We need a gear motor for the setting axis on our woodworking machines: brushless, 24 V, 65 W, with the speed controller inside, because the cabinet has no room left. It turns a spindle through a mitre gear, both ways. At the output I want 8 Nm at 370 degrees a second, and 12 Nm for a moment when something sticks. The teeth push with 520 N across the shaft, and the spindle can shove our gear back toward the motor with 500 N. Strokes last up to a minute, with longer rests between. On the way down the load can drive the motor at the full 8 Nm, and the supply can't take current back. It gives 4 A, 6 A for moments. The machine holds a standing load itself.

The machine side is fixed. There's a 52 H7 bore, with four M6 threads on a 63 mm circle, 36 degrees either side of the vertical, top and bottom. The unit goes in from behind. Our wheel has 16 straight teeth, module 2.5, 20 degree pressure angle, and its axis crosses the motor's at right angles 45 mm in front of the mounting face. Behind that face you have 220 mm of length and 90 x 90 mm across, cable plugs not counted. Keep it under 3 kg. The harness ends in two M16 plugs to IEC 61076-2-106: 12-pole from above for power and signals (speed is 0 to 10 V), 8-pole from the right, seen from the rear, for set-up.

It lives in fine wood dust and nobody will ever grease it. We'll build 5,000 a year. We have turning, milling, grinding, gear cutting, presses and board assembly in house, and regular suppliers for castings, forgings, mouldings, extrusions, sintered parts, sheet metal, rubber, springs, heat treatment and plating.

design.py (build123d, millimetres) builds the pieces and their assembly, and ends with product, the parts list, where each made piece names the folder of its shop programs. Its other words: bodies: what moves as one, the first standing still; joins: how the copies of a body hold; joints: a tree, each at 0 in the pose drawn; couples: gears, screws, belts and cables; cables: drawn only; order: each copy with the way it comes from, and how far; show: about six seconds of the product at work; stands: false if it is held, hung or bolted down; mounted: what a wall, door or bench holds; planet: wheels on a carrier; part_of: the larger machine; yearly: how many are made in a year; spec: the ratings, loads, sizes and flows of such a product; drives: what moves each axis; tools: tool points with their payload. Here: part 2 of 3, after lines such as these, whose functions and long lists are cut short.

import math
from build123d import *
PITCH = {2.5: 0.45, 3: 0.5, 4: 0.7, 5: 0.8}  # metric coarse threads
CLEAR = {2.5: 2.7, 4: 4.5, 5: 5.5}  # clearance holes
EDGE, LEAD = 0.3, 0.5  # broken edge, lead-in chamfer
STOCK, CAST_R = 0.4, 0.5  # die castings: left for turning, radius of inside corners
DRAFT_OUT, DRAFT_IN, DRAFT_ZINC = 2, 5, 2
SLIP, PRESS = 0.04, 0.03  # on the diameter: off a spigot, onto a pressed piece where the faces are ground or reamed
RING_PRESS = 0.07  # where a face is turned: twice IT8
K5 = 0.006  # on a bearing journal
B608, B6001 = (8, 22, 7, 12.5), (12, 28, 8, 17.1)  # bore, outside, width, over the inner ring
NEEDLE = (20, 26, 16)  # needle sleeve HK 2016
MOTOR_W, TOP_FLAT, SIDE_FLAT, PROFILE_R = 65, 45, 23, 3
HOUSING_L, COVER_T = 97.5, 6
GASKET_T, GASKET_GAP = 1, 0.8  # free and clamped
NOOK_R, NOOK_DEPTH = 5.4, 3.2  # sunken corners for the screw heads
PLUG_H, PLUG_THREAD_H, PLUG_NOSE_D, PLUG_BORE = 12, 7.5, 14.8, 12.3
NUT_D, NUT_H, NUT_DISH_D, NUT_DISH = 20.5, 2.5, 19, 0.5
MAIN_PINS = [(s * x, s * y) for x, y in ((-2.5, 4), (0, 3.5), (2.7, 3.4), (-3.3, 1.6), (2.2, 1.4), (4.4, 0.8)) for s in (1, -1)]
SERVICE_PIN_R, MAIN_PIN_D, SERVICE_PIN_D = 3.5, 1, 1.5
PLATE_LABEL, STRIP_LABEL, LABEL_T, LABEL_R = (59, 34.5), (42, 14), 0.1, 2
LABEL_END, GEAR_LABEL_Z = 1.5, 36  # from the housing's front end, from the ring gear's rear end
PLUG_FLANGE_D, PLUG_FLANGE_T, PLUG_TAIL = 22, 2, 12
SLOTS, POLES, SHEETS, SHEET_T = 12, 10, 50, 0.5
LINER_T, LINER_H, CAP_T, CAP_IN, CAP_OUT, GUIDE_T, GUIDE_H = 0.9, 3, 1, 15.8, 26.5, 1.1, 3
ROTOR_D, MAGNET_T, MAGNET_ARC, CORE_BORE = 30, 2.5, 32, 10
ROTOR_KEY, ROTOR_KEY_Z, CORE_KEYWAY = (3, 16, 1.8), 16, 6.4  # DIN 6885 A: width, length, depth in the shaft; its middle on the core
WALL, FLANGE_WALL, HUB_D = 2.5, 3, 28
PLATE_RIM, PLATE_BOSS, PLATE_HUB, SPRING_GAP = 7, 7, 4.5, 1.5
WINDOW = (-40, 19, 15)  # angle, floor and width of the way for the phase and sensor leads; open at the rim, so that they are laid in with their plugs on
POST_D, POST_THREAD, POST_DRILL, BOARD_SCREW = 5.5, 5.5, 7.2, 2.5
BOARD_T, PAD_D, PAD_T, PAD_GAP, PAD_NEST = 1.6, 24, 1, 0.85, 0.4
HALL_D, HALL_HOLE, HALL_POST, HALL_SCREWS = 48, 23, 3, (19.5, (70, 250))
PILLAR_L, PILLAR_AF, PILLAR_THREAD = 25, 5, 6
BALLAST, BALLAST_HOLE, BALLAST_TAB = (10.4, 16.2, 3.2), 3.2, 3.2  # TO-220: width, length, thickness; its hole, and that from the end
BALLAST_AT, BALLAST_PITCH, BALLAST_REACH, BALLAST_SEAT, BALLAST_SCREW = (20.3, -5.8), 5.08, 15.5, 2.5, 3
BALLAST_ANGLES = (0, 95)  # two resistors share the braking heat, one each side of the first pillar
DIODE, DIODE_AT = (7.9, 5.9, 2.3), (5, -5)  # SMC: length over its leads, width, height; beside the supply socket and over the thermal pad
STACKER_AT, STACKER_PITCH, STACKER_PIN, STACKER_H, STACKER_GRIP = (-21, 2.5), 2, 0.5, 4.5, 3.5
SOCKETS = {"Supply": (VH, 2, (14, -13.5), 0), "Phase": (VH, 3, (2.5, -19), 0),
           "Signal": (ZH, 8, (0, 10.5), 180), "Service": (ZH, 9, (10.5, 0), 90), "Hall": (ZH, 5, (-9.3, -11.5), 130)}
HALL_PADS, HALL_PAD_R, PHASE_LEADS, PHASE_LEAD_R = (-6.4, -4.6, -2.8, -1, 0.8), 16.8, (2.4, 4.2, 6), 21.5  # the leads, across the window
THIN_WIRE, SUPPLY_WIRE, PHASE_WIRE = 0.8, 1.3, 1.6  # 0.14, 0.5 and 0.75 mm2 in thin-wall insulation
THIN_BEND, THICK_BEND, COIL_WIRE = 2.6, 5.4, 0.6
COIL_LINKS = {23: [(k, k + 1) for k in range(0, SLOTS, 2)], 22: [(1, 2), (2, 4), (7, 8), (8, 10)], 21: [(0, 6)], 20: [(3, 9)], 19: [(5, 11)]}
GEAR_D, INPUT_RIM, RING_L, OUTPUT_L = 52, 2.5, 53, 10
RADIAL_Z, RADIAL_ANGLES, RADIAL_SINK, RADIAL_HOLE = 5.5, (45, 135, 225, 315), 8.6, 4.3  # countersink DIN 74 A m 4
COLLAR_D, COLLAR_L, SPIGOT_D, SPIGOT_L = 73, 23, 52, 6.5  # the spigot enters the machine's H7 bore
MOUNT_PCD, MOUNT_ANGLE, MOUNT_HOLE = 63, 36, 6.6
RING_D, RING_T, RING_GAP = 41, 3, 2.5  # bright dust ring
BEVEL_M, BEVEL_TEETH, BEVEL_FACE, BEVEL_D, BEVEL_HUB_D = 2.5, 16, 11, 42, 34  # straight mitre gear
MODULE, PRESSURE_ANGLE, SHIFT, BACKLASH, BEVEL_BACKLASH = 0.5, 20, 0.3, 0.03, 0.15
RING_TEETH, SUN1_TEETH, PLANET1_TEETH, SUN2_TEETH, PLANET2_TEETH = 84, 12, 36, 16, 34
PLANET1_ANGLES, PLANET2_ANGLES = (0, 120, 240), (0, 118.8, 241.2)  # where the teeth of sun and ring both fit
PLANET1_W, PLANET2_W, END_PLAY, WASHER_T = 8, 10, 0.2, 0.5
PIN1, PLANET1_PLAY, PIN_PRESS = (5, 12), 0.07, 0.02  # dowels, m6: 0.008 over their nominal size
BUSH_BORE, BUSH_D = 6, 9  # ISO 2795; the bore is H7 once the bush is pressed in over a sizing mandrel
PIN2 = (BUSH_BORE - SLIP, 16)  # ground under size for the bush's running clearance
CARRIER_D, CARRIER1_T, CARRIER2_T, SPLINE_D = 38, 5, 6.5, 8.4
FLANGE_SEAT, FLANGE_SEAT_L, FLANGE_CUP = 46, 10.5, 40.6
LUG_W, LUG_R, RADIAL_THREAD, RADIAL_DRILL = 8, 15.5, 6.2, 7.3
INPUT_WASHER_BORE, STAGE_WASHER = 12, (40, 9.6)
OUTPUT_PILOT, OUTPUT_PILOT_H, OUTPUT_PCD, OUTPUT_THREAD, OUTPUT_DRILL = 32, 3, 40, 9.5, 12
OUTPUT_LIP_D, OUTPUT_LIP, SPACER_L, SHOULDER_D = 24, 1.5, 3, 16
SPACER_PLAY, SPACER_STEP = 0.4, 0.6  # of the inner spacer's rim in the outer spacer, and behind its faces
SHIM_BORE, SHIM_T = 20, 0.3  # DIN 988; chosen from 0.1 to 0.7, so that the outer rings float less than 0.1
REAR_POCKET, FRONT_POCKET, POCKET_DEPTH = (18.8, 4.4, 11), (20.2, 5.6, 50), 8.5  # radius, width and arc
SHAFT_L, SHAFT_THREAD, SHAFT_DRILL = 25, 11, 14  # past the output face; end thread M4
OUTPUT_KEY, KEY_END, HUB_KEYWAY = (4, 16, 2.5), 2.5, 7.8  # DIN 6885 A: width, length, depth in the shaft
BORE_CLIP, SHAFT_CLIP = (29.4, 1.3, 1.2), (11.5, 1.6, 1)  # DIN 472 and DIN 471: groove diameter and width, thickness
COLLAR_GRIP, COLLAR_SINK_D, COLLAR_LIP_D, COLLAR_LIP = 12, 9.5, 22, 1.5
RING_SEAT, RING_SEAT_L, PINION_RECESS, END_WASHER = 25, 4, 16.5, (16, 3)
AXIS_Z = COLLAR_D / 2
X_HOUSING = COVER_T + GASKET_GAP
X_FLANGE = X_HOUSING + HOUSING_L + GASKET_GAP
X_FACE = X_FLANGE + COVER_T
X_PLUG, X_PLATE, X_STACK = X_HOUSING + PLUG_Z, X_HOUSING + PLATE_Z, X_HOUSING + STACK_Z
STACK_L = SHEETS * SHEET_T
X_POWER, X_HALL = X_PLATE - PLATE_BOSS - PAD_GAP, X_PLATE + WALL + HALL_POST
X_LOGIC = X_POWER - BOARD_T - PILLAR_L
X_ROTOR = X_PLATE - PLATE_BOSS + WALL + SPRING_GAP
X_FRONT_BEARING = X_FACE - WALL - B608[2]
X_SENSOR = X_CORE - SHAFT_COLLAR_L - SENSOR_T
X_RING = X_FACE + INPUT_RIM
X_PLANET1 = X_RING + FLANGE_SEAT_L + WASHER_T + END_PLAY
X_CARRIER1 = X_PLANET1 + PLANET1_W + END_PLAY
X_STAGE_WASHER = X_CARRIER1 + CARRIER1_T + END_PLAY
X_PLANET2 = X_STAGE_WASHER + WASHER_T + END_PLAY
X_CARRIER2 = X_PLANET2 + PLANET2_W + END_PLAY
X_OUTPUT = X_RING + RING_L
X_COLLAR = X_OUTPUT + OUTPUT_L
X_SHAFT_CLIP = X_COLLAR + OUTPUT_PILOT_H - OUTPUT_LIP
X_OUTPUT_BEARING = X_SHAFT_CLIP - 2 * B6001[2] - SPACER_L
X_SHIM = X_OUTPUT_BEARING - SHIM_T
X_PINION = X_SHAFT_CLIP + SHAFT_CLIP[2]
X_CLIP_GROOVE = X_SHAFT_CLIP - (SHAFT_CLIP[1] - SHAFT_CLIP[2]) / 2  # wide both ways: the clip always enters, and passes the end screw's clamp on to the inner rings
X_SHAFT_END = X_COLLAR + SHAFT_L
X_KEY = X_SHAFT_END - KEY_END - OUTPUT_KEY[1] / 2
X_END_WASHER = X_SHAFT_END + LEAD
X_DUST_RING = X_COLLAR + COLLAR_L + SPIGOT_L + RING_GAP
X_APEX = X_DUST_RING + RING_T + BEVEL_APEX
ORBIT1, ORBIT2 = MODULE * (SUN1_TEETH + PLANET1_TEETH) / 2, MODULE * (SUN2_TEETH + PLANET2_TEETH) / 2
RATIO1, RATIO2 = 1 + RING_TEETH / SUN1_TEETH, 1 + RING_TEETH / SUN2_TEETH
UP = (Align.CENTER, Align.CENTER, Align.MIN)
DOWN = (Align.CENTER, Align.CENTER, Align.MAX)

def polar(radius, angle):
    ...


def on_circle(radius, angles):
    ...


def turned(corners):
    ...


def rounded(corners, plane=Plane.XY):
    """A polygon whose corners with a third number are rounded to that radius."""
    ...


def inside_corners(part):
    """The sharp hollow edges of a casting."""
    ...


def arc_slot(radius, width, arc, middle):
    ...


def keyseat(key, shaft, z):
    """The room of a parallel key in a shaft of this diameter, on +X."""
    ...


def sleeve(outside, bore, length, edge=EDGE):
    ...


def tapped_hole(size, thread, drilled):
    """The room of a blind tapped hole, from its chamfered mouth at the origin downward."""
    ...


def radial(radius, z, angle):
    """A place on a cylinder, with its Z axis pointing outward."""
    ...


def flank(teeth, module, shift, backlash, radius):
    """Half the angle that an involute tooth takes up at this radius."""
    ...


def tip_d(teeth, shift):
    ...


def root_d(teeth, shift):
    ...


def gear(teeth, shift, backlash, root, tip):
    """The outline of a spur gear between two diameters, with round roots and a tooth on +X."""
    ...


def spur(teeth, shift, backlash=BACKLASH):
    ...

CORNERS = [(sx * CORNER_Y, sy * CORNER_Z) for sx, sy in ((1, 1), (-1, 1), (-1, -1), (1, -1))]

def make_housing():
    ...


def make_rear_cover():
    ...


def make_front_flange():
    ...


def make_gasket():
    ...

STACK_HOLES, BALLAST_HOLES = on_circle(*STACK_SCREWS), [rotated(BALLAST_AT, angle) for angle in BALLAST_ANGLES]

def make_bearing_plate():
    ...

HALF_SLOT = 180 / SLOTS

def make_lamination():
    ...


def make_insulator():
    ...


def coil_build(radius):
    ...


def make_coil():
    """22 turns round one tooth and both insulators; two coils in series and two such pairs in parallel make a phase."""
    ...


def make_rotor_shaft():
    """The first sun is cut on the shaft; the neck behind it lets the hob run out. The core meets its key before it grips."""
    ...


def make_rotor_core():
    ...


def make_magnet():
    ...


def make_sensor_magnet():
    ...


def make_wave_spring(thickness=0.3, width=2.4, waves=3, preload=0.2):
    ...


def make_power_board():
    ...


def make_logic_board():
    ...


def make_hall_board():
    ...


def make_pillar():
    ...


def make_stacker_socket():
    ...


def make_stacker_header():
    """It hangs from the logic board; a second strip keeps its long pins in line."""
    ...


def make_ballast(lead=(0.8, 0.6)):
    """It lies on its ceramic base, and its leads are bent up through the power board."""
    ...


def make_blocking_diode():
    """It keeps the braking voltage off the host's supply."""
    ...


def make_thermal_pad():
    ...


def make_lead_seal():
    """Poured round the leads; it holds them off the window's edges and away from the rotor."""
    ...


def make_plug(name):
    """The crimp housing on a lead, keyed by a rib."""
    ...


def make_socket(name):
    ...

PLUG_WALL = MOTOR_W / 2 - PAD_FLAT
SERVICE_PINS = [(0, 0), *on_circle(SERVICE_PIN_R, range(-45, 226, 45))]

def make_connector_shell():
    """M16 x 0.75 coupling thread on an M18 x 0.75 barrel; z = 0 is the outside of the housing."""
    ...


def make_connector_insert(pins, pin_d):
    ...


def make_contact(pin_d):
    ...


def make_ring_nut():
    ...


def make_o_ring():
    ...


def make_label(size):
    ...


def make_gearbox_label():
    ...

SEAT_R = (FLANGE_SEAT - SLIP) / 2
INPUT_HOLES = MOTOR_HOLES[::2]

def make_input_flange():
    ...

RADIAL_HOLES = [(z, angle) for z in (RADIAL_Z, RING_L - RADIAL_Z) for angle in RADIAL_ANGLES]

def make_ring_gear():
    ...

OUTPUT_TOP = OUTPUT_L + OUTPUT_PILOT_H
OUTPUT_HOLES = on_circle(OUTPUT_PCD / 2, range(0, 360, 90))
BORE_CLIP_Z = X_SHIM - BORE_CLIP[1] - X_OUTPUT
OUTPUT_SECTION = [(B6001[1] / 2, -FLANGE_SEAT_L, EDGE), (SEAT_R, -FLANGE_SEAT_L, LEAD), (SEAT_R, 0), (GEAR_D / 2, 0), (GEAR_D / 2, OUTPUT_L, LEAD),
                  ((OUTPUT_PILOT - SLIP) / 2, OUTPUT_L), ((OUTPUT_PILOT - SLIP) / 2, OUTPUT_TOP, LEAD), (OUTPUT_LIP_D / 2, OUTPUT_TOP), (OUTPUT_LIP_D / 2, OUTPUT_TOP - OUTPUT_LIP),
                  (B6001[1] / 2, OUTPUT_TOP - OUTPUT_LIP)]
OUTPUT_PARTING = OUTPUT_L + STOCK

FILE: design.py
def output_flange_casting():
    rear, lip, top = -FLANGE_SEAT_L - STOCK, OUTPUT_TOP - OUTPUT_LIP - STOCK, OUTPUT_TOP + STOCK
    with BuildPart() as flange:
        revolve(turned([(B6001[1] / 2 - 0.25, rear), (SEAT_R + 0.25, rear), (SEAT_R + 0.5, -STOCK), (GEAR_D / 2 + 0.25, -STOCK), (GEAR_D / 2 + 0.5, OUTPUT_PARTING),
                        (OUTPUT_PILOT / 2 + 0.5, OUTPUT_PARTING), (OUTPUT_PILOT / 2 + 0.3, top), (OUTPUT_LIP_D / 2 - 0.3, top), (OUTPUT_LIP_D / 2 - 0.5, lip), (B6001[1] / 2 - 0.75, lip)]), Axis.Z)
        for face, pocket, angles, depth in ((rear, REAR_POCKET, [22.5 + 45 * k for k in range(8)], POCKET_DEPTH), (OUTPUT_PARTING, FRONT_POCKET, RADIAL_ANGLES, -POCKET_DEPTH)):
            for angle in angles:  # cored between the screws, for even walls
                extrude(Pos(0, 0, face) * arc_slot(*pocket, angle), depth, taper=DRAFT_ZINC, mode=Mode.SUBTRACT)
        with Locations([(x, y, OUTPUT_PARTING) for x, y in OUTPUT_HOLES]):
            Cone(1.6, 2, OUTPUT_DRILL - 1, align=DOWN, mode=Mode.SUBTRACT)
        fillet(inside_corners(flange.part), CAST_R)
    return flange.part


def make_output_flange():
    with BuildPart() as flange:
        add(output_flange_casting())
        revolve(turned(OUTPUT_SECTION), Axis.Z, mode=Mode.INTERSECT)
        with Locations((0, 0, BORE_CLIP_Z)):
            Cylinder(BORE_CLIP[0] / 2, BORE_CLIP[1], align=UP, mode=Mode.SUBTRACT)
        with Locations([(x, y, OUTPUT_L) for x, y in OUTPUT_HOLES]):
            add(tapped_hole(5, OUTPUT_THREAD, OUTPUT_DRILL), mode=Mode.SUBTRACT)
        with Locations([radial(SEAT_R, -RADIAL_Z, angle) for angle in RADIAL_ANGLES]):
            add(tapped_hole(4, RADIAL_THREAD, RADIAL_DRILL), mode=Mode.SUBTRACT)
    return flange.part


# ---------------------------------------------------------------- planetary stages
def make_washer(outside, bore, thickness=WASHER_T):
    with BuildPart() as washer:
        with BuildSketch():
            Circle(outside / 2)
            Circle(bore / 2, mode=Mode.SUBTRACT)
        extrude(amount=thickness)
    return washer.part


INPUT_WASHER = (FLANGE_SEAT - 1, INPUT_WASHER_BORE)


def make_input_washer():
    return make_washer(*INPUT_WASHER)


def make_stage_washer():
    return make_washer(*STAGE_WASHER)


def first_planet_outline():
    return spur(PLANET1_TEETH, -SHIFT, 2 * BACKLASH)


def make_first_planet():
    """Sintered, hardened and soaked in oil, it is its own bearing on the hardened pin."""
    with BuildPart() as planet:
        extrude(first_planet_outline(), PLANET1_W)
        with Locations((0, 0, PLANET1_W)):
            CounterSinkHole((PIN1[0] + PLANET1_PLAY) / 2, PIN1[0] / 2 + EDGE, PLANET1_W + 1, 90)
    return planet.part


PLANET2_SECTION = sleeve(tip_d(PLANET2_TEETH, -SHIFT), BUSH_D, PLANET2_W)


def make_second_planet():
    with BuildPart() as planet:
        revolve(turned(PLANET2_SECTION), Axis.Z)
        extrude(gear(PLANET2_TEETH, -SHIFT, BACKLASH, root_d(PLANET2_TEETH, -SHIFT), tip_d(PLANET2_TEETH, -SHIFT) + 0.04), PLANET2_W, mode=Mode.INTERSECT)
    return planet.part


SUN2_L = X_CARRIER2 - END_PLAY - X_CARRIER1
SUN2_SECTION = [(0, 0), (SPLINE_D / 2, 0, EDGE), (SPLINE_D / 2, CARRIER1_T), (tip_d(SUN2_TEETH, SHIFT) / 2, CARRIER1_T), (tip_d(SUN2_TEETH, SHIFT) / 2, SUN2_L, EDGE), (0, SUN2_L)]


def make_second_sun():
    """Its teeth, shortened at the rear, are the spline that sits in the first carrier."""
    with BuildPart() as sun:
        revolve(turned(SUN2_SECTION), Axis.Z)
        extrude(gear(SUN2_TEETH, SHIFT, BACKLASH, root_d(SUN2_TEETH, SHIFT), tip_d(SUN2_TEETH, SHIFT) + 0.04), SUN2_L, mode=Mode.INTERSECT)
    return sun.part


SPLINE_BORE = 7.6
CARRIER1_SECTION = sleeve(CARRIER_D, SPLINE_BORE, CARRIER1_T)
PIN1_HOLES = on_circle(ORBIT1, PLANET1_ANGLES)
PIN2_HOLES = on_circle(ORBIT2, PLANET2_ANGLES)
PIN1_SEAT, PIN2_SEAT = PIN1[0] - PIN_PRESS, PIN2[0] - PRESS


def carrier_spline():
    return gear(SUN2_TEETH, SHIFT, BACKLASH + PRESS, SPLINE_BORE - 0.4, SPLINE_D - PRESS)


def pin_hole(seat, depth):
    """A reamed hole for a planet's pin, chamfered at its mouth on z = 0."""
    bore = seat / 2
    with BuildPart() as hole:
        revolve(turned([(0, 0), (bore + EDGE, 0), (bore, EDGE), (bore, depth), (0, depth)]), Axis.Z)
    return hole.part


def make_first_carrier():
    with BuildPart() as carrier:
        revolve(turned(CARRIER1_SECTION), Axis.Z)
        extrude(Rot(0, 0, 180 / SUN2_TEETH) * carrier_spline(), CARRIER1_T, mode=Mode.SUBTRACT)
        with Locations(PIN1_HOLES):
            add(pin_hole(PIN1_SEAT, CARRIER1_T), mode=Mode.SUBTRACT)
    return carrier.part


def make_second_planet_pin():
    return make_dowel(PIN2)


OUTPUT_SHAFT_L = X_SHAFT_END - X_CARRIER2
OUTPUT_R = (B6001[0] + K5) / 2
OUTPUT_SHAFT_SECTION = [(0, 0), (CARRIER_D / 2, 0, EDGE), (CARRIER_D / 2, CARRIER2_T, EDGE), (SHOULDER_D / 2, CARRIER2_T), (SHOULDER_D / 2, X_OUTPUT_BEARING - X_CARRIER2, EDGE),
                        (OUTPUT_R, X_OUTPUT_BEARING - X_CARRIER2), (OUTPUT_R, X_PINION - X_CARRIER2), ((B6001[0] - PRESS) / 2, X_PINION - X_CARRIER2 + 0.1),
                        ((B6001[0] - PRESS) / 2, OUTPUT_SHAFT_L, LEAD), (0, OUTPUT_SHAFT_L)]


def make_output_shaft():
    """One piece with the second carrier."""
    with BuildPart() as shaft:
        revolve(turned(OUTPUT_SHAFT_SECTION), Axis.Z)
        with BuildSketch(Plane.XY.offset(X_CLIP_GROOVE - X_CARRIER2)):
            Circle(SHOULDER_D / 2)
            Circle(SHAFT_CLIP[0] / 2, mode=Mode.SUBTRACT)
        extrude(amount=SHAFT_CLIP[1], mode=Mode.SUBTRACT)
        add(keyseat(OUTPUT_KEY, B6001[0], X_KEY - X_CARRIER2), mode=Mode.SUBTRACT)
        with Locations((0, 0, OUTPUT_SHAFT_L)):
            add(tapped_hole(4, SHAFT_THREAD, SHAFT_DRILL), mode=Mode.SUBTRACT)
        with Locations(PIN2_HOLES):
            add(pin_hole(PIN2_SEAT, CARRIER2_T), mode=Mode.SUBTRACT)
    return shaft.part


SPACER_SECTION = sleeve(B6001[1] - 0.2, OUTPUT_LIP_D, SPACER_L)


def make_spacer():
    with BuildPart() as spacer:
        revolve(turned(SPACER_SECTION), Axis.Z)
    return spacer.part


INNER_BORE_R, INNER_RIM_R = (B6001[0] + 0.1) / 2, (OUTPUT_LIP_D - SPACER_PLAY) / 2
INNER_SPACER_SECTION = [(INNER_BORE_R, 0, EDGE), (SHOULDER_D / 2, 0), (SHOULDER_D / 2 + SPACER_STEP, SPACER_STEP), (INNER_RIM_R, SPACER_STEP, EDGE), (INNER_RIM_R, SPACER_L - SPACER_STEP, EDGE),
                        (SHOULDER_D / 2 + SPACER_STEP, SPACER_L - SPACER_STEP), (SHOULDER_D / 2, SPACER_L), (INNER_BORE_R, SPACER_L, EDGE)]


def make_inner_spacer():
    """Carries the end screw's clamp from inner ring to inner ring, past the balls. Its rim centres it in the outer spacer until the shaft is in, and the two are ground as a pair."""
    with BuildPart() as spacer:
        revolve(turned(INNER_SPACER_SECTION), Axis.Z)
    return spacer.part


# ---------------------------------------------------------------- collar and pinion
COLLAR_TOP, SPIGOT_R = COLLAR_L + SPIGOT_L, (SPIGOT_D - SLIP) / 2
MOUNT_HOLES = on_circle(MOUNT_PCD / 2, [up + side * MOUNT_ANGLE for up in (90, 270) for side in (-1, 1)])
COLLAR_SECTION = [(OUTPUT_PILOT / 2, 0, LEAD), (COLLAR_D / 2, 0, LEAD), (COLLAR_D / 2, COLLAR_L, LEAD), (SPIGOT_R, COLLAR_L), (SPIGOT_R, COLLAR_TOP, LEAD),
                  (COLLAR_LIP_D / 2, COLLAR_TOP, EDGE), (COLLAR_LIP_D / 2, COLLAR_TOP - COLLAR_LIP), ((NEEDLE[1] - PRESS) / 2, COLLAR_TOP - COLLAR_LIP),
                  ((NEEDLE[1] - PRESS) / 2, OUTPUT_PILOT_H + LEAD, LEAD), (OUTPUT_PILOT / 2, OUTPUT_PILOT_H + LEAD)]


def make_collar():
    with BuildPart() as collar:
        revolve(turned(COLLAR_SECTION), Axis.Z)
        with Locations([(x, y, COLLAR_L) for x, y in MOUNT_HOLES]):
            Hole(MOUNT_HOLE / 2)
        with Locations([(x, y, COLLAR_TOP) for x, y in OUTPUT_HOLES]):  # for the screws into the gearbox
            CounterBoreHole(CLEAR[5] / 2, COLLAR_SINK_D / 2, COLLAR_TOP - COLLAR_GRIP)
    return collar.part


CONE_L = BEVEL_M * BEVEL_TEETH / 2 * math.sqrt(2)  # from the apex to the heel
APEX_Z, HUB_Z = X_APEX - X_PINION, X_DUST_RING + RING_T - X_PINION
BEVEL_ROOT = 1.25


def on_cone(distance, height):
    """Radius and z of a point that lies this far from the apex along the pitch cone, and this many modules above it."""
    rise = height * BEVEL_M * distance / CONE_L
    return (distance + rise) / math.sqrt(2), APEX_Z - (distance - rise) / math.sqrt(2)


HEEL_TIP, TOE_TIP, TOE_FOOT = on_cone(CONE_L, 1), on_cone(CONE_L - BEVEL_FACE, 1), on_cone(CONE_L - BEVEL_FACE, -1.6)
TOOTH_MIDDLE = on_cone(CONE_L - BEVEL_FACE / 2, 0)
SHANK_R = (NEEDLE[0] - PRESS) / 2
PINION_SECTION = [(B6001[0] / 2, 0, EDGE), (SHANK_R, 0, 0.8), (SHANK_R, HUB_Z - RING_SEAT_L), ((RING_SEAT + RING_PRESS) / 2, HUB_Z - RING_SEAT_L, LEAD), ((RING_SEAT + RING_PRESS) / 2, HUB_Z),
                  (BEVEL_HUB_D / 2, HUB_Z, EDGE), (BEVEL_HUB_D / 2, HEEL_TIP[1] - HEEL_TIP[0] + BEVEL_HUB_D / 2), (BEVEL_D / 2, HEEL_TIP[1] - HEEL_TIP[0] + BEVEL_D / 2),
                  (BEVEL_D / 2, APEX_Z - (APEX_Z - HEEL_TIP[1]) * BEVEL_D / 2 / HEEL_TIP[0]), TOE_TIP, TOE_FOOT, (PINION_RECESS / 2, TOE_FOOT[1], EDGE),
                  (PINION_RECESS / 2, X_END_WASHER - X_PINION), (B6001[0] / 2, X_END_WASHER - X_PINION)]


def bevel_flank():
    """Half width and height, in modules, of the tooth space on the back cone, from the root's round up past the tip."""
    teeth = BEVEL_TEETH * math.sqrt(2)
    points = []
    for height in (-0.95, -0.6, -0.2, 0.2, 0.7, 1.25):
        radius = teeth / 2 + height
        along, across = polar(radius, 180 / teeth - flank(teeth, 1, 0, BEVEL_BACKLASH / BEVEL_M, radius))
        points.append((across, along - teeth / 2))
    return points


def bevel_gap():
    """The space between two teeth, on +X; all its lines run to the apex."""
    with BuildPart() as gap:
        for distance in (CONE_L + 1, CONE_L - BEVEL_FACE - 1):
            module, (r, z) = BEVEL_M * distance / CONE_L, on_cone(distance, 0)
            side = [(across * module, height * module) for across, height in bevel_flank()]
            other = [(-across, height) for across, height in side]
            with BuildSketch(Plane(origin=(r, 0, z), x_dir=(0, 1, 0), z_dir=(1, 0, -1))):
                with BuildLine():
                    Spline(side)
                    Line(side[-1], other[-1])
                    Spline(other)
                    ThreePointArc(other[0], (0, -BEVEL_ROOT * module), side[0])
                make_face()
        loft(ruled=True)
    return gap.part


GAP_START = 180 / BEVEL_TEETH


def make_pinion():
    with BuildPart() as pinion:
        revolve(turned(PINION_SECTION), Axis.Z)
        with PolarLocations(0, BEVEL_TEETH, start_angle=GAP_START):
            add(bevel_gap(), mode=Mode.SUBTRACT)
        Box(HUB_KEYWAY, OUTPUT_KEY[0], X_END_WASHER - X_PINION, align=(Align.MIN, Align.CENTER, Align.MIN), mode=Mode.SUBTRACT)
    return pinion.part


DUST_RING_SECTION = [(RING_SEAT / 2, 0, 0.2), (RING_D / 2, 0, LEAD), (RING_D / 2, RING_T, LEAD), (RING_SEAT / 2, RING_T, 0.2)]


def make_dust_ring():
    with BuildPart() as ring:
        revolve(turned(DUST_RING_SECTION), Axis.Z)
    return ring.part


END_WASHER_SECTION = sleeve(END_WASHER[0], CLEAR[4], END_WASHER[1])


def make_end_washer():
    with BuildPart() as washer:
        revolve(turned(END_WASHER_SECTION), Axis.Z)
    return washer.part


# ---------------------------------------------------------------- standard parts
def make_sleeve(outside, bore, length, edge=EDGE):
    with BuildPart() as part:
        revolve(turned(sleeve(outside, bore, length, edge)), Axis.Z)
    return part.part


def raceway(bearing, play):
    radius, middle = bearing[3] / 2 + play, bearing[2] / 2
    return [(radius, middle - 1.5 + play), (radius - 0.7, middle - 0.6 + play), (radius - 0.7, middle + 0.6 - play), (radius, middle + 1.5 - play)]


def make_inner_ring(bearing):
    corners = sleeve(bearing[3], bearing[0], bearing[2])
    with BuildPart() as ring:
        revolve(turned([*corners[:2], *raceway(bearing, 0), *corners[2:]]), Axis.Z)
    return ring.part


def make_outer_ring(bearing):
    bore, outside, width, inner = bearing
    race, play = outside / 2 - (outside - bore) / 7, 0.02
    with BuildPart() as ring:
        revolve(turned([(inner / 2 + play, EDGE), (race, EDGE), (race, 0), (outside / 2, 0, EDGE), (outside / 2, width, EDGE), (race, width), (race, width - EDGE),
                        (inner / 2 + play, width - EDGE), *raceway(bearing, play)[::-1]]), Axis.Z)
    return ring.part


def make_dowel(pin):
    with BuildPart() as dowel:
        revolve(turned([(0, 0), (pin[0] / 2, 0, LEAD), (pin[0] / 2, pin[1], LEAD), (0, pin[1])]), Axis.Z)
    return dowel.part


def make_key(size):
    with BuildPart() as key:
        with BuildSketch():
            SlotOverall(size[1], size[0])
        extrude(amount=size[0])
    return key.part


def make_circlip(clip, width):
    """The width is negative on a ring for a bore."""
    seat, _, thickness = clip
    with BuildPart() as ring:
        with BuildSketch():
            Circle(seat / 2 + max(width, 0))
            Circle(seat / 2 + min(width, 0), mode=Mode.SUBTRACT)
            with Locations([(seat / 2 + width * 0.7, side * 2.6) for side in (-1, 1)]):
                Circle(1.5)
                Circle(0.7, mode=Mode.SUBTRACT)
            Circle(seat / 2, mode=Mode.SUBTRACT if width > 0 else Mode.INTERSECT)
            Rectangle(seat, 2, align=(Align.MIN, Align.CENTER), mode=Mode.SUBTRACT)
        extrude(amount=thickness)
    return ring.part


def shank(size, length):
    return [(0, -length), (size / 2, -length, size / 10)]


def make_pan_screw(size, length):
    head, height = {2.5: (5, 2.1), 3: (5.6, 2.4), 4: (8, 3.1)}[size]
    with BuildPart() as screw:
        revolve(turned([*shank(size, length), (size / 2, 0), (0, 0)]), Axis.Z)
        revolve(rounded([(0, 0), (head / 2, 0), (head / 2, height, 0.4 * height), (0, height)], Plane.XZ), Axis.Z)
        with BuildSketch(Plane.XY.offset(height)):
            Rectangle(size, size / 4)
            Rectangle(size / 4, size)
        extrude(amount=-0.6 * height, mode=Mode.SUBTRACT)
    return screw.part


def make_cap_screw(size, length):
    head, key = {4: (7, 3), 5: (8.5, 4)}[size]
    with BuildPart() as screw:
        revolve(turned([*shank(size, length), (size / 2, 0), (head / 2, 0), (head / 2, size, size / 10), (0, size)]), Axis.Z)
        with BuildSketch(Plane.XY.offset(size)):
            RegularPolygon(key / 2, 6, major_radius=False)
        extrude(amount=-0.55 * size, mode=Mode.SUBTRACT)
    return screw.part


TORX_HEAD, TORX_RIM, TORX_L = 7.5, 0.45, 8  # DIN 965 M4 x 8
TORX_TOP = GEAR_D / 2 - (RADIAL_SINK - TORX_HEAD) / 2 + TORX_RIM
TORX_NECK = TORX_RIM + (TORX_HEAD - 4) / 2


def make_torx_screw():
    with BuildPart() as screw:
        revolve(turned([*shank(4, TORX_L), (4 / 2, -TORX_NECK), (TORX_HEAD / 2, -TORX_RIM), (TORX_HEAD / 2, 0), (0, 0)]), Axis.Z)
        with BuildSketch():  # T20
            Circle(1.95)
            with PolarLocations(2.2, 6):
                Circle(0.8, mode=Mode.SUBTRACT)
        extrude(amount=-1.5, mode=Mode.SUBTRACT)
    return screw.part


# ---------------------------------------------------------------- places
def at(x, angle=0):
    """On the axis, with Z toward the pinion and X turned this far up from the far side."""
    return Pos(x, 0, AXIS_Z) * Plane.YZ.location * Rot(0, 0, angle)


def planet_at(x, orbit, angle, teeth):
    """A planet on its pin, rolled there along the ring gear."""
    return at(x, angle) * Pos(orbit, 0) * Rot(0, 0, -angle * RING_TEETH / teeth)


BACK = Rot(0, 180, 0)
TOP_WALL = Pos(X_PLUG, 0, AXIS_Z + MOTOR_W / 2)
SIDE_WALL = Pos(X_PLUG, -MOTOR_W / 2, AXIS_Z) * Rot(90, 0, 0)
POWER_BOARD, LOGIC_BOARD, HALL_BOARD = at(X_POWER) * BACK, at(X_LOGIC) * BACK, at(X_HALL)
BALLAST_PLACES = [at(X_PLATE - BALLAST_SEAT) * BACK * Rot(0, 0, angle) * Pos(BALLAST_AT) for angle in BALLAST_ANGLES]
ROTOR_ANGLE = 180 / SUN1_TEETH


def socket_at(name):
    _, _, middle, angle = SOCKETS[name]
    return (POWER_BOARD if name in ("Supply", "Phase") else LOGIC_BOARD) * Pos(*middle, BOARD_T) * Rot(0, 0, angle)


if __name__ == "__main__":
    lamination, coil, magnet, insulator, gasket = make_lamination(), make_coil(), make_magnet(), make_insulator(), make_gasket()
    cover_screw, board_screw, torx_screw = make_pan_screw(4, 12), make_pan_screw(BOARD_SCREW, 6), make_torx_screw()
    flange_screw, collar_screw = make_cap_screw(4, 10), make_cap_screw(5, 20)
    ballast, ballast_screw = make_ballast(), make_pan_screw(BALLAST_SCREW, 8)
    shell, ring_nut, o_ring = make_connector_shell(), make_ring_nut(), make_o_ring()
    main_pin, service_pin = make_contact(MAIN_PIN_D), make_contact(SERVICE_PIN_D)
    first_planet, second_planet, first_pin, second_pin = make_first_planet(), make_second_planet(), make_dowel(PIN1), make_second_planet_pin()
    bush, pillar = make_sleeve(BUSH_D + PRESS, BUSH_BORE, PLANET2_W), make_pillar()
    inner_608, outer_608, inner_6001, outer_6001 = make_inner_ring(B608), make_outer_ring(B608), make_inner_ring(B6001), make_outer_ring(B6001)
    rotor_bearings = (X_ROTOR, X_FRONT_BEARING)
    output_bearings = (X_OUTPUT_BEARING, X_SHAFT_CLIP - B6001[2])
    label_end = X_HOUSING + HOUSING_L - LABEL_END

    assembly = Compound(children=[
        at(X_HOUSING) * make_housing(),  # Housing-1
        at(COVER_T) * BACK * make_rear_cover(),  # Rear cover-1
        at(X_FLANGE) * make_front_flange(),  # Front flange-1
        *[at(x - (GASKET_GAP + GASKET_T) / 2) * gasket for x in (X_HOUSING, X_FLANGE)],  # Gasket
        *[at(NOOK_DEPTH) * BACK * Pos(corner) * cover_screw for corner in CORNERS],  # Cover screw
        *[at(X_FACE - NOOK_DEPTH) * Pos(corner) * cover_screw for corner in CORNERS],  # Cover screw
        at(X_PLATE) * make_bearing_plate(),  # Bearing plate-1
        at(X_PLATE) * make_lead_seal(),  # Lead seal-1
        *[at(X_STACK + k * SHEET_T) * lamination for k in range(SHEETS)],  # Lamination
        at(X_STACK) * BACK * insulator,  # Insulator-1
        at(X_STACK + STACK_L) * insulator,  # Insulator-2
        *[at(X_STACK + STACK_L / 2, k * 360 / SLOTS) * coil for k in range(SLOTS)],  # Coil
        at(X_ROTOR, ROTOR_ANGLE) * make_rotor_shaft(),  # Rotor shaft-1
        at(X_STACK + ROTOR_KEY_Z) * radial(CORE_BORE / 2 - ROTOR_KEY[2], 0, ROTOR_ANGLE) * make_key(ROTOR_KEY),  # Rotor key-1
        at(X_STACK, ROTOR_ANGLE) * make_rotor_core(),  # Rotor core-1
        *[at(X_STACK, ROTOR_ANGLE + k * 360 / POLES - MAGNET_ARC / 2) * magnet for k in range(POLES)],  # Magnet
        at(X_SENSOR, ROTOR_ANGLE) * make_sensor_magnet(),  # Sensor magnet-1
        *[at(x) * inner_608 for x in rotor_bearings],  # Rotor bearing inner ring
        *[at(x) * outer_608 for x in rotor_bearings],  # Rotor bearing outer ring
        at(X_ROTOR - SPRING_GAP) * make_wave_spring(),  # Wave spring-1
        HALL_BOARD * make_hall_board(),  # Hall board-1
        POWER_BOARD * make_power_board(),  # Power board-1
        LOGIC_BOARD * make_logic_board(),  # Logic board-1
        at(X_POWER - (PAD_T - PAD_GAP) / 2) * make_thermal_pad(),  # Thermal pad-1
        *[HALL_BOARD * Pos(*hole, BOARD_T) * board_screw for hole in on_circle(*HALL_SCREWS)],  # Board screw
        *[POWER_BOARD * Pos(*hole, BOARD_T) * pillar for hole in STACK_HOLES],  # Pillar
        *[LOGIC_BOARD * Pos(*hole, BOARD_T) * board_screw for hole in STACK_HOLES],  # Board screw
        *[place * ballast for place in BALLAST_PLACES],  # Ballast resistor
        *[place * Pos(0, 0, BALLAST[2]) * ballast_screw for place in BALLAST_PLACES],  # Ballast screw
        POWER_BOARD * Pos(*DIODE_AT, BOARD_T) * make_blocking_diode(),  # Blocking diode-1
        POWER_BOARD * Pos(*STACKER_AT, BOARD_T) * make_stacker_socket(),  # Stacker socket-1
        POWER_BOARD * Pos(*STACKER_AT, BOARD_T) * make_stacker_header(),  # Stacker header-1
        socket_at("Supply") * make_socket("Supply"),  # Supply socket-1
        socket_at("Supply") * make_plug("Supply"),  # Supply plug-1
        socket_at("Phase") * make_socket("Phase"),  # Phase socket-1
        socket_at("Phase") * make_plug("Phase"),  # Phase plug-1
        socket_at("Signal") * make_socket("Signal"),  # Signal socket-1
        socket_at("Signal") * make_plug("Signal"),  # Signal plug-1
        socket_at("Service") * make_socket("Service"),  # Service socket-1
        socket_at("Service") * make_plug("Service"),  # Service plug-1
        socket_at("Hall") * make_socket("Hall"),  # Hall socket-1
        socket_at("Hall") * make_plug("Hall"),  # Hall plug-1
        TOP_WALL * shell,  # Main connector shell-1
        TOP_WALL * make_connector_insert(MAIN_PINS, MAIN_PIN_D),  # Main connector insert-1
        *[TOP_WALL * Pos(pin) * main_pin for pin in MAIN_PINS],  # Main contact
        SIDE_WALL * shell,  # Service connector shell-1
        SIDE_WALL * make_connector_insert(SERVICE_PINS, SERVICE_PIN_D),  # Service connector insert-1
        *[SIDE_WALL * Pos(pin) * service_pin for pin in SERVICE_PINS],  # Service contact
        *[wall * Pos(0, 0, -PLUG_WALL - 0.4) * o_ring for wall in (TOP_WALL, SIDE_WALL)],  # Connector O-ring
        TOP_WALL * Rot(0, 0, -45) * ring_nut,  # Ring nut-1
        SIDE_WALL * Rot(0, 0, 35) * ring_nut,  # Ring nut-2
        Pos(label_end - PLATE_LABEL[0] / 2 - X_PLUG, 0) * TOP_WALL * make_label(PLATE_LABEL),  # Rating label-1
        Pos(label_end - STRIP_LABEL[0] / 2 - X_PLUG, 0) * SIDE_WALL * make_label(STRIP_LABEL),  # Serial label-1
        at(X_RING + GEAR_LABEL_Z, 90) * make_gearbox_label(),  # Gearbox label-1
        at(X_FACE) * make_input_flange(),  # Input flange-1
        *[at(X_FACE + FLANGE_WALL) * Pos(hole) * flange_screw for hole in INPUT_HOLES],  # Flange screw
        at(X_RING) * make_ring_gear(),  # Ring gear-1
        *[at(X_RING) * radial(TORX_TOP, z, angle) * torx_screw for z, angle in RADIAL_HOLES],  # Radial screw
        at(X_RING + FLANGE_SEAT_L) * make_input_washer(),  # Input thrust washer-1
        *[planet_at(X_PLANET1, ORBIT1, angle, PLANET1_TEETH) * first_planet for angle in PLANET1_ANGLES],  # First planet
        *[at(X_CARRIER1 + CARRIER1_T - LEAD - PIN1[1]) * Pos(hole) * first_pin for hole in PIN1_HOLES],  # First planet pin
        at(X_CARRIER1) * make_first_carrier(),  # First carrier-1
        at(X_CARRIER1, 180 / SUN2_TEETH) * make_second_sun(),  # Second sun-1
        at(X_STAGE_WASHER) * make_stage_washer(),  # Stage thrust washer-1
        *[planet_at(X_PLANET2, ORBIT2, angle, PLANET2_TEETH) * second_planet for angle in PLANET2_ANGLES],  # Second planet
        *[at(X_PLANET2) * Pos(hole) * bush for hole in PIN2_HOLES],  # Planet bush
        *[at(X_CARRIER2 + CARRIER2_T - PIN2[1]) * Pos(hole) * second_pin for hole in PIN2_HOLES],  # Second planet pin
        at(X_CARRIER2) * make_output_shaft(),  # Output shaft-1
        at(X_OUTPUT) * make_output_flange(),  # Output flange-1
        *[at(x) * inner_6001 for x in output_bearings],  # Output bearing inner ring
        *[at(x) * outer_6001 for x in output_bearings],  # Output bearing outer ring
        at(X_OUTPUT_BEARING + B6001[2]) * make_spacer(),  # Bearing spacer-1
        at(X_OUTPUT_BEARING + B6001[2]) * make_inner_spacer(),  # Inner spacer-1
        at(X_SHIM) * make_washer(B6001[1] - 0.1, SHIM_BORE, SHIM_T),  # Shim-1
        at(X_SHIM - BORE_CLIP[2]) * make_circlip(BORE_CLIP, -2.9),  # Bore circlip-1
        at(X_SHAFT_CLIP) * make_circlip(SHAFT_CLIP, 1.8),  # Shaft circlip-1
        at(X_KEY) * radial(B6001[0] / 2 - OUTPUT_KEY[2], 0, 0) * make_key(OUTPUT_KEY),  # Key-1
        at(X_COLLAR) * make_collar(),  # Collar-1
        *[at(X_COLLAR + COLLAR_GRIP) * Pos(hole) * collar_screw for hole in OUTPUT_HOLES],  # Collar screw
        at(X_COLLAR + COLLAR_TOP - COLLAR_LIP - NEEDLE[2]) * make_sleeve(NEEDLE[1], NEEDLE[0] + PIN_PRESS, NEEDLE[2], LEAD),  # Needle bearing-1
        at(X_PINION) * make_pinion(),  # Bevel pinion-1
        at(X_DUST_RING) * make_dust_ring(),  # Dust ring-1
        at(X_END_WASHER) * make_end_washer(),  # End washer-1
        at(X_END_WASHER + END_WASHER[1]) * make_cap_screw(4, 12),  # End screw-1
    ])


# ---------------------------------------------------------------- leads
FRONT, REAR, ABOVE, BELOW, NEAR, FAR = [1, 0, 0], [-1, 0, 0], [0, 0, 1], [0, 0, -1], [0, -1, 0], [0, 1, 0]
SUPPLY_PINS = sorted(sorted(MAIN_PINS, key=lambda pin: pin[1])[:4], reverse=True)


def lead(d, finish, *points):
    return {"d": d, "finish": finish, "through": [["frame", list(point), list(way)] for point, way in points]}


def cavity(name, way):
    """Where a wire leaves a plug."""
    (pitch, *_, mated, _), ways = SOCKETS[name][:2]
    return (socket_at(name) * Pos(pitch * (way - (ways - 1) / 2), 0, mated)).position


def solder_cup(wall, pin):
    return (wall * Pos(*pin, -PLUG_TAIL)).position


def in_window(x, radius, across):
    return (at(x, WINDOW[0]) * Pos(radius, across)).position

def arch(foot, inward, end):
    """From a notch in the logic board, over its parts and down into a plug; the arch lets the plug lift off."""
    start, back = Vector(end.X, foot.Y, foot.Z), Vector(REAR)
    return [((X_LOGIC, foot.Y, foot.Z), REAR), (start, REAR), (start + (back + inward) * THIN_BEND, inward), (end + (back - inward) * THIN_BEND, inward), (end, FRONT)]


def connector_leads(wall, pins, inward, name):
    """From the sleeved solder cups inward, and back through the logic board's notch."""
    leads, inward = [], Vector(inward)
    cups = sorted((solder_cup(wall, pin) for pin in pins), key=lambda cup: (socket_at(name).inverse() * Pos(cup)).position.X)
    for way, cup in enumerate(cups):
        end, bent = cavity(name, way), cup + (inward + Vector(REAR)) * THIN_BEND
        foot = end + inward * (bent - end).dot(inward)
        near = bent.X - X_LOGIC < 2 * THIN_BEND  # such a lead moves across only behind the board
        leads.append(lead(THIN_WIRE, "white plastic", (cup, inward), (bent, REAR), *arch(foot, inward, end)[near:]))
    return leads


def supply_lead(pin, way, side):
    """Two contacts share each pole, and their wires one crimp."""
    cup, end = solder_cup(TOP_WALL, pin), cavity("Supply", way) + Vector(0, 0, side * SUPPLY_WIRE / 2)
    x, y = end.X - THICK_BEND + side * 0.4, -5.7 - way * SUPPLY_WIRE
    return lead(SUPPLY_WIRE, ("black plastic", "red plastic")[way], (cup, BELOW), ((x + 6 - 3 * way, y, AXIS_Z + 8), BELOW), ((x, y, AXIS_Z - 6 + 1.5 * way), BELOW), (end, FRONT))


def phase_lead(way, coil_angle, colour):
    """From a coil's end turns, through the window, and across the power board to its plug."""
    across, end = PHASE_LEADS[way], cavity("Phase", way)
    window = lambda x: in_window(x, PHASE_LEAD_R, across)
    turn = math.copysign(1, WINDOW[0] + across - coil_angle)
    start = (at(X_STACK - CAP_T - coil_build(PHASE_LEAD_R) - PHASE_WIRE / 2, coil_angle) * Pos(PHASE_LEAD_R, 0)).position
    leaves = REAR if way == 1 else [0, *polar(turn, coil_angle + 90)]
    return lead(PHASE_WIRE, f"{colour} plastic", (start, leaves), (window(X_HALL), REAR), (window(X_POWER - BOARD_T), REAR),
                ((end.X + 7 + way, 9, window(0).Z), NEAR), ((end.X, end.Y, end.Z + 2 * THICK_BEND), REAR),
                ((end.X - THICK_BEND, end.Y, end.Z + THICK_BEND), BELOW), (end, FRONT))


def coil_link(first, last, radius):
    """Over the front end turns."""
    top, steps = X_STACK + STACK_L + CAP_T + coil_build(radius), range(2 * first, 2 * last + 1)
    lift = lambda k: COIL_WIRE / 2 + (0 if k in (steps[0], steps[-1]) else COIL_WIRE)
    return lead(COIL_WIRE, "copper", *[((at(top + lift(k), k * HALF_SLOT) * Pos(radius, 0)).position, [0, *polar(1, k * HALF_SLOT + 90)]) for k in steps])


def hall_lead(way):
    """Out of the Hall board, back over its notch, and straight through the window and both boards' notches."""
    top, outward = X_HALL + BOARD_T, Vector(0, *polar(1, WINDOW[0]))
    place = lambda x, bends: in_window(x, HALL_PAD_R + bends * THIN_BEND, HALL_PADS[way])
    return lead(THIN_WIRE, "blue plastic", (place(top, 0), FRONT), (place(top + THIN_BEND, 1), outward), (place(top, 2), REAR),
                *arch(place(X_LOGIC, 2), -outward, cavity("Hall", way)))


# ---------------------------------------------------------------- product
def copies(name, count, first=1):
    return [f"{name}-{k}" for k in range(first, first + count)]


def made(material, finish, **more):
    return {"material": material, "finish": finish, **more}


def thread(male, size, pitch, start, end):
    return [{"male": male, "d": size, "pitch": pitch, "from": [0, 0, start], "to": [0, 0, end]}]


def put(what, way=None, travel=30, **more):
    step = {"put": [what] if isinstance(what, str) else what, **more}
    return {**step, "from": way, "travel": travel} if way else step


def hinge(name, on, offset=(0, 0), x=X_COLLAR):
    return {"name": name, "type": "hinge", "on": on, "moves": name, "at": [x, offset[0], AXIS_Z + offset[1]], "axis": [1, 0, 0]}


SHOP_PIECES = {
    "Housing": made("aluminium 6063-T6", "black anodised"),
    "Rear cover": made("aluminium A380", "aluminium"),
    "Front flange": made("aluminium A380", "aluminium"),
    "Gasket": made("rubber NBR", "black rubber"),
    "Bearing plate": made("aluminium A380", "aluminium"),
    "Lamination": made("electrical steel M400-50A", "steel"),
    "Insulator": made("PA6-GF30", "black plastic"),
    "Rotor shaft": made("case-hardening steel 16MnCr5", "steel"),
    "Rotor core": made("sintered steel", "steel"),
    "Hall board": made("FR4", "green plastic"),
    "Power board": made("FR4", "green plastic"),
    "Logic board": made("FR4", "green plastic"),
    "Thermal pad": made("silicone", "#7d9bc1 plastic"),
    "Input flange": made("zinc", "zinc"),
    "Ring gear": made("alloy steel 42CrMo4", "zinc steel"),
    "Input thrust washer": made("spring steel", "steel"),
    "Stage thrust washer": made("spring steel", "steel"),
    "First planet": made("sintered steel", "steel"),
    "First carrier": made("steel C45", "steel"),
    "Second sun": made("case-hardening steel 16MnCr5", "steel"),
    "Second planet": made("case-hardening steel 16MnCr5", "steel"),
    "Second planet pin": made("bearing steel 100Cr6", "steel"),
    "Output shaft": made("alloy steel 42CrMo4", "steel"),
    "Output flange": made("zinc", "zinc"),
    "Bearing spacer": made("free-cutting steel 11SMnPb30", "steel"),
    "Inner spacer": made("free-cutting steel 11SMnPb30", "steel"),
    "Collar": made("free-cutting steel 11SMnPb30", "blackened steel"),
    "Bevel pinion": made("case-hardening steel 16MnCr5", "blackened steel"),
    "Dust ring": made("stainless steel 303", "stainless steel"),
    "End washer": made("free-cutting steel 11SMnPb30", "blackened steel"),
}
MAIN_CONNECTOR, SERVICE_CONNECTOR = "M16 x 0.75 panel connector, 12 pins, 3 A", "M16 x 0.75 panel connector, 8 pins, 5 A"
BARREL = thread(True, 18, 0.75, -PLUG_WALL, NUT_H + LEAD) + thread(True, 16, 0.75, NUT_H + LEAD, PLUG_THREAD_H)  # for the ring nut, and for the host's cable
HEADERS = {"Supply": "JST VH 2-way header and housing, 10 A", "Phase": "JST VH 3-way header and housing, 10 A",
           "Signal": "JST ZH 8-way header and housing", "Service": "JST ZH 9-way header and housing", "Hall": "JST ZH 5-way header and housing"}
BOUGHT_PIECES = {
    # Every screw goes in with medium thread locker, which the joins leave out
    "Cover screw": {"bought": "ISO7045 M4x12", "finish": "zinc steel"},
    "Board screw": {"bought": "ISO7045 M2.5x6", "finish": "zinc steel"},
    "Ballast screw": {"bought": "ISO7045 M3x8", "finish": "zinc steel"},
    "Pillar": {"bought": "hexagon spacer M2.5 x 25, male and female", "material": "brass", "finish": "nickel",
               "threads": thread(True, BOARD_SCREW, PITCH[BOARD_SCREW], 0, -PILLAR_THREAD) + thread(False, BOARD_SCREW, PITCH[BOARD_SCREW], PILLAR_L, PILLAR_L - PILLAR_THREAD)},
    "Flange screw": {"bought": "ISO4762 M4x10"},
    "Collar screw": {"bought": "ISO4762 M5x20"},
    "End screw": {"bought": "ISO4762 M4x12"},
    "Radial screw": {"bought": "Torx countersunk screw DIN 965 M4 x 8", "material": "steel", "finish": "zinc steel", "threads": thread(True, 4, PITCH[4], -TORX_NECK, -TORX_L)},
    "Coil": {"bought": "enamelled copper winding wire 0.56 mm, 22 turns", "material": "copper", "finish": "copper", "grams": 3.6},
    "Lead seal": {"bought": "neutral-cure RTV silicone sealant", "material": "silicone", "finish": "grey rubber"},
    "Magnet": {"bought": "NdFeB arc magnet N38SH, 30 x 25 x 25", "material": "steel", "finish": "nickel", "grams": 3.6},
    "Sensor magnet": {"bought": "bonded ferrite ring magnet 30 x 10 x 3, D bore, 10 poles", "finish": "dark grey plastic", "grams": 7},
    "Rotor bearing inner ring": {"bought": "BEARING 608"},
    "Rotor bearing outer ring": {"bought": "BEARING 608"},
    "Output bearing inner ring": {"bought": "BEARING 6001"},
    "Output bearing outer ring": {"bought": "BEARING 6001"},
    "Needle bearing": {"bought": "sealed needle roller bearing HK 2016-2RS", "material": "steel", "finish": "steel", "grams": 18},
    "Wave spring": {"bought": "wave spring washer for a 22 mm bearing seat, 2.8 free, 50 N at 1.5", "material": "spring steel", "finish": "steel", "flexible": True},
    "Bore circlip": {"bought": "circlip DIN 472 28 x 1.2", "material": "spring steel", "finish": "blackened steel", "flexible": True},
    "Shaft circlip": {"bought": "circlip DIN 471 12 x 1", "material": "spring steel", "finish": "blackened steel", "flexible": True},
    "First planet pin": {"bought": "hardened dowel pin ISO 8734 5 x 12", "material": "steel", "finish": "steel"},
    "Planet bush": {"bought": "sintered bronze bush ISO 2795 6 x 9 x 10", "material": "sintered bronze", "finish": "bronze"},
    "Key": {"bought": "parallel key DIN 6885 A 4 x 4 x 16", "material": "steel", "finish": "steel"},
    "Rotor key": {"bought": "parallel key DIN 6885 A 3 x 3 x 16", "material": "steel", "finish": "steel"},
    "Shim": {"bought": "shim ring DIN 988 20 x 28 x 0.3", "material": "steel", "finish": "steel"},
    "Ballast resistor": {"bought": "thick-film resistor 15 ohm 50 W in TO-220, isolated base, laid on heat paste", "finish": "black plastic", "grams": 2},
    "Blocking diode": {"bought": "Schottky diode 10 A 60 V in SMC", "finish": "black plastic", "grams": 0.3},
    "Stacker socket": {"bought": "socket strip 2 x 7, 2 mm pitch", "material": "PBT-GF30", "finish": "black plastic"},
    "Stacker header": {"bought": "board stacking header 2 x 7, 2 mm pitch, for boards 25 mm apart", "finish": "black plastic", "grams": 1},
    "Main connector shell": {"bought": MAIN_CONNECTOR, "material": "zinc", "finish": "nickel", "threads": BARREL},
    "Main connector insert": {"bought": MAIN_CONNECTOR, "material": "PBT-GF30", "finish": "#1c130d plastic"},
    "Main contact": {"bought": MAIN_CONNECTOR, "material": "brass", "finish": "gold"},
    "Service connector shell": {"bought": SERVICE_CONNECTOR, "material": "zinc", "finish": "nickel", "threads": BARREL},
    "Service connector insert": {"bought": SERVICE_CONNECTOR, "material": "PBT-GF30", "finish": "#1c130d plastic"},
    "Service contact": {"bought": SERVICE_CONNECTOR, "material": "brass", "finish": "gold"},
    "Ring nut": {"bought": "slotted ring nut M18 x 0.75", "material": "brass", "finish": "nickel", "threads": thread(False, 18, 0.75, NUT_H - NUT_DISH, 0)},
    "Connector O-ring": {"bought": "ORING 18x1", "material": "rubber NBR"},
    **{f"{name} {half}": {"bought": unit, "material": "PA6", "finish": "white plastic"} for name, unit in HEADERS.items() for half in ("socket", "plug")},
    "Rating label": {"bought": "blank self-adhesive polyester label 59 x 34.5", "material": "PET", "finish": "#d8dadc plastic"},
    "Serial label": {"bought": "blank self-adhesive polyester label 42 x 14", "material": "PET", "finish": "#d8dadc plastic"},
    "Gearbox label": {"bought": "blank self-adhesive polyester label 42 x 14, for curved faces", "material": "PET", "finish": "#d8dadc plastic"},
}
LAMINATIONS, COILS, MAGNETS = copies("Lamination", SHEETS), copies("Coil", SLOTS), copies("Magnet", POLES)
MAIN_PARTS = ["Main connector shell-1", "Main connector insert-1", *copies("Main contact", len(MAIN_PINS))]
SERVICE_PARTS = ["Service connector shell-1", "Service connector insert-1", *copies("Service contact", len(SERVICE_PINS))]
THREE = (1, 2, 3)
bearing = lambda name, k: [f"{name} bearing inner ring-{k}", f"{name} bearing outer ring-{k}"]
POWER_SOCKETS, BALLASTS = ["Supply socket-1", "Phase socket-1", "Stacker socket-1"], copies("Ballast resistor", len(BALLAST_ANGLES))
LOGIC_SOCKETS, LOGIC_PLUGS = ([f"{name} {half}-1" for name in ("Signal", "Service", "Hall")] for half in ("socket", "plug"))

product = {
    "name": "Brushless gear motor 24 V 65 W with speed controller, 50:1 planetary gearbox and bevel pinion",
    "yearly": 5000,
    "pieces": {**{name: {"folder": name.lower().replace(" ", "_"), **piece} for name, piece in SHOP_PIECES.items()}, **BOUGHT_PIECES},
    "bodies": {
        "frame": ["Housing-1"],
        "output": ["Output shaft-1", *copies("Second planet pin", 3), *copies("Output bearing inner ring", 2), "Inner spacer-1", "Shaft circlip-1", "Key-1", "Bevel pinion-1", "Dust ring-1", "End washer-1", "End screw-1"],
        "carrier": ["First carrier-1", "Second sun-1", *copies("First planet pin", 3), "Stage thrust washer-1"],  # the washer floats
        "rotor": ["Rotor shaft-1", "Rotor key-1", "Rotor core-1", *MAGNETS, "Sensor magnet-1", *copies("Rotor bearing inner ring", 2)],
        **{f"first planet {k}": [f"First planet-{k}"] for k in THREE},
        **{f"second planet {k}": [f"Second planet-{k}", f"Planet bush-{k}"] for k in THREE},
    },
    "joins": [
        # The ball bearings sit on k5 journals, and are held by shoulders, clips and the wave spring.
        ["Bearing plate-1", "Housing-1", "glue"], ["Lead seal-1", "Bearing plate-1", "glue"],
        *[[a, b, "glue"] for a, b in zip(LAMINATIONS, LAMINATIONS[1:])],  # bonding varnish
        *[[sheet, "Housing-1", "glue"] for sheet in LAMINATIONS[4::5]],
        # The wound wire holds the insulators on the stack, and varnish sets them all
        ["Insulator-1", LAMINATIONS[0], "glue"], ["Insulator-2", LAMINATIONS[-1], "glue"],
        *[[coil, f"Insulator-{k}", "glue"] for coil in COILS for k in (1, 2)],
        ["Rotor core-1", "Rotor shaft-1", "press"], ["Sensor magnet-1", "Rotor shaft-1", "glue"],
        *[[magnet, "Rotor core-1", "glue"] for magnet in MAGNETS],
        *[[f"Rotor bearing inner ring-{k}", "Rotor shaft-1", "press"] for k in (1, 2)],
        *[[f"Output bearing inner ring-{k}", "Output shaft-1", "press"] for k in (1, 2)],
        *[[part, "Power board-1", "solder"] for part in ("Blocking diode-1", *POWER_SOCKETS, *BALLASTS)],
        *[[part, "Logic board-1", "solder"] for part in (*LOGIC_SOCKETS, "Stacker header-1")],
        *[[parts[1], part, "press"] for parts in (MAIN_PARTS, SERVICE_PARTS) for part in (parts[0], *parts[2:])],
        ["Rating label-1", "Housing-1", "glue"], ["Serial label-1", "Housing-1", "glue"], ["Gearbox label-1", "Ring gear-1", "glue"],
        ["Second sun-1", "First carrier-1", "press"],
        *[[f"First planet pin-{k}", "First carrier-1", "press"] for k in THREE],
        *[[f"Second planet pin-{k}", "Output shaft-1", "press"] for k in THREE],
        *[[f"Planet bush-{k}", f"Second planet-{k}", "press"] for k in THREE],
        ["Needle bearing-1", "Collar-1", "press"], ["Dust ring-1", "Bevel pinion-1", "press"],
    ],
    "joints": [
        hinge("output", "frame"), hinge("carrier", "frame", x=X_CARRIER1), hinge("rotor", "frame", x=X_STACK),
        *[hinge(f"first planet {k}", "carrier", hole, X_PLANET1 + PLANET1_W / 2) for k, hole in zip(THREE, PIN1_HOLES)],
        *[hinge(f"second planet {k}", "output", hole, X_PLANET2 + PLANET2_W / 2) for k, hole in zip(THREE, PIN2_HOLES)],
    ],
    "couples": [
        *[{"follows": f"second planet {k}", "drive": "output", "ratio": -RING_TEETH / PLANET2_TEETH, "between": [f"Second planet-{k}", "Ring gear-1"], "planet": True} for k in THREE],
        {"follows": "carrier", "drive": "output", "ratio": RATIO2, "between": ["Second sun-1", "Second planet-1"], "planet": True},
        *[{"follows": f"first planet {k}", "drive": "carrier", "ratio": -RING_TEETH / PLANET1_TEETH, "between": [f"First planet-{k}", "Ring gear-1"], "planet": True} for k in THREE],
        {"follows": "rotor", "drive": "carrier", "ratio": RATIO1, "between": ["Rotor shaft-1", "First planet-1"], "planet": True},
    ],
    # 0.059 N m/A less friction gives 0.21 N m at 4 A, and 8.5 through 50:1 at 81%. Comparators cut each pulse at 6 A, and the controller holds the rotor to 3080 rpm.
    "drives": [{"joint": "output", "by": [LAMINATIONS[SHEETS // 2], "Magnet-1"], "rated": 8, "peak": 12, "speed": 370, "brake": False}],
    # Rails
    #   24 V power, 4 A rated and 6 A peak: from the host on two pairs of main contacts, by the supply leads to the power board, its 8 A fuse and the blocking diode.
    #     Braking lifts the line behind the diode to 30 V, where the chopper switches in the ballast resistors; at 32 V the bridge is shut off, and from 33 V a diode clamps.
    #   24 V logic, 30 mA: from the host on one main contact, by the signal leads to the logic board and its 0.25 A fuse; it returns through the stacker.
    #   12 V, 5 mA: regulator on the power board, for the gate drivers and, behind a 5.1 V diode, the current amplifier.
    #   5 V, 30 mA: regulator on the logic board, for the controller, the comparators and the Hall board.
    # Motor: six MOSFETs on the power board, by the three phase leads; each phase's pulse and enable come through the stacker.
    # Ballast resistors, two in parallel, 4 A: a seventh MOSFET; they are soldered into the power board and screwed to the bearing plate.
    # Hall latches: controller inputs, by the five Hall leads. Shunt, bus divider and thermistor: comparators and analogue inputs, through the stacker.
    # Run, direction and stop inputs, 0 to 10 V command, pulse and fault outputs: main connector, by the signal leads.
    # Buffered Hall feedback and serial set-up: service connector, by the service leads.
    # There is no holding brake, fan or stop button: the host's stop circuit cuts the 24 V power and leaves the logic alive.
    "cables": [
        *[supply_lead(pin, k // 2, (1, -1)[k % 2]) for k, pin in enumerate(SUPPLY_PINS)],
        *connector_leads(TOP_WALL, [pin for pin in MAIN_PINS if pin not in SUPPLY_PINS], BELOW, "Signal"),
        *connector_leads(SIDE_WALL, SERVICE_PINS, FAR, "Service"),
        phase_lead(0, -90, "yellow"), phase_lead(1, -30, "brown"), phase_lead(2, 0, "orange"),
        *[coil_link(*pair, radius) for radius, pairs in COIL_LINKS.items() for pair in pairs],
        *[hall_lead(way) for way in range(len(HALL_PADS))],
    ],
    # The phase leads are laid into the bearing plate's open window before plate and stator go in. The gears are greased as they go in.
    "order": [
        {"group": "stator", "steps": [put(LAMINATIONS[0]), *[put(sheet, FRONT, 5) for sheet in LAMINATIONS[1:]], put("Insulator-1", REAR, 10), put("Insulator-2", FRONT, 10), put(COILS, in_place="wound")]},
        {"group": "rotor", "steps": [put("Rotor shaft-1"), put("Rotor key-1", [0, *polar(1, ROTOR_ANGLE)], 10), put("Rotor core-1", FRONT, 70), put(MAGNETS, FRONT, 70), put("Sensor magnet-1", REAR), put(bearing("Rotor", 1), REAR), put(bearing("Rotor", 2), FRONT, 40)]},
        {"group": "plate", "steps": [put("Bearing plate-1"), put("Hall board-1", FRONT), put(copies("Board screw", 2), FRONT)]},
        {"group": "power board", "steps": [put("Power board-1"), put("Blocking diode-1", REAR), put(POWER_SOCKETS, REAR), put(BALLASTS, FRONT)]},
        {"group": "logic board", "steps": [put("Logic board-1"), put(LOGIC_SOCKETS, REAR), put("Stacker header-1", FRONT)]},
        {"group": "main connector", "steps": [put(MAIN_PARTS), put("Connector O-ring-1", ABOVE)]},
        {"group": "service connector", "steps": [put(SERVICE_PARTS), put("Connector O-ring-2", NEAR)]},
        *[{"group": f"planet {k}", "steps": [put(f"Second planet-{k}"), put(f"Planet bush-{k}", REAR, 15)]} for k in THREE],
        {"group": "carrier", "steps": [put("First carrier-1"), put("Second sun-1", FRONT, 10), put(copies("First planet pin", 3), REAR, 15)]},
        {"group": "shaft", "steps": [put("Output shaft-1"), put(copies("Second planet pin", 3), REAR, 20)]},
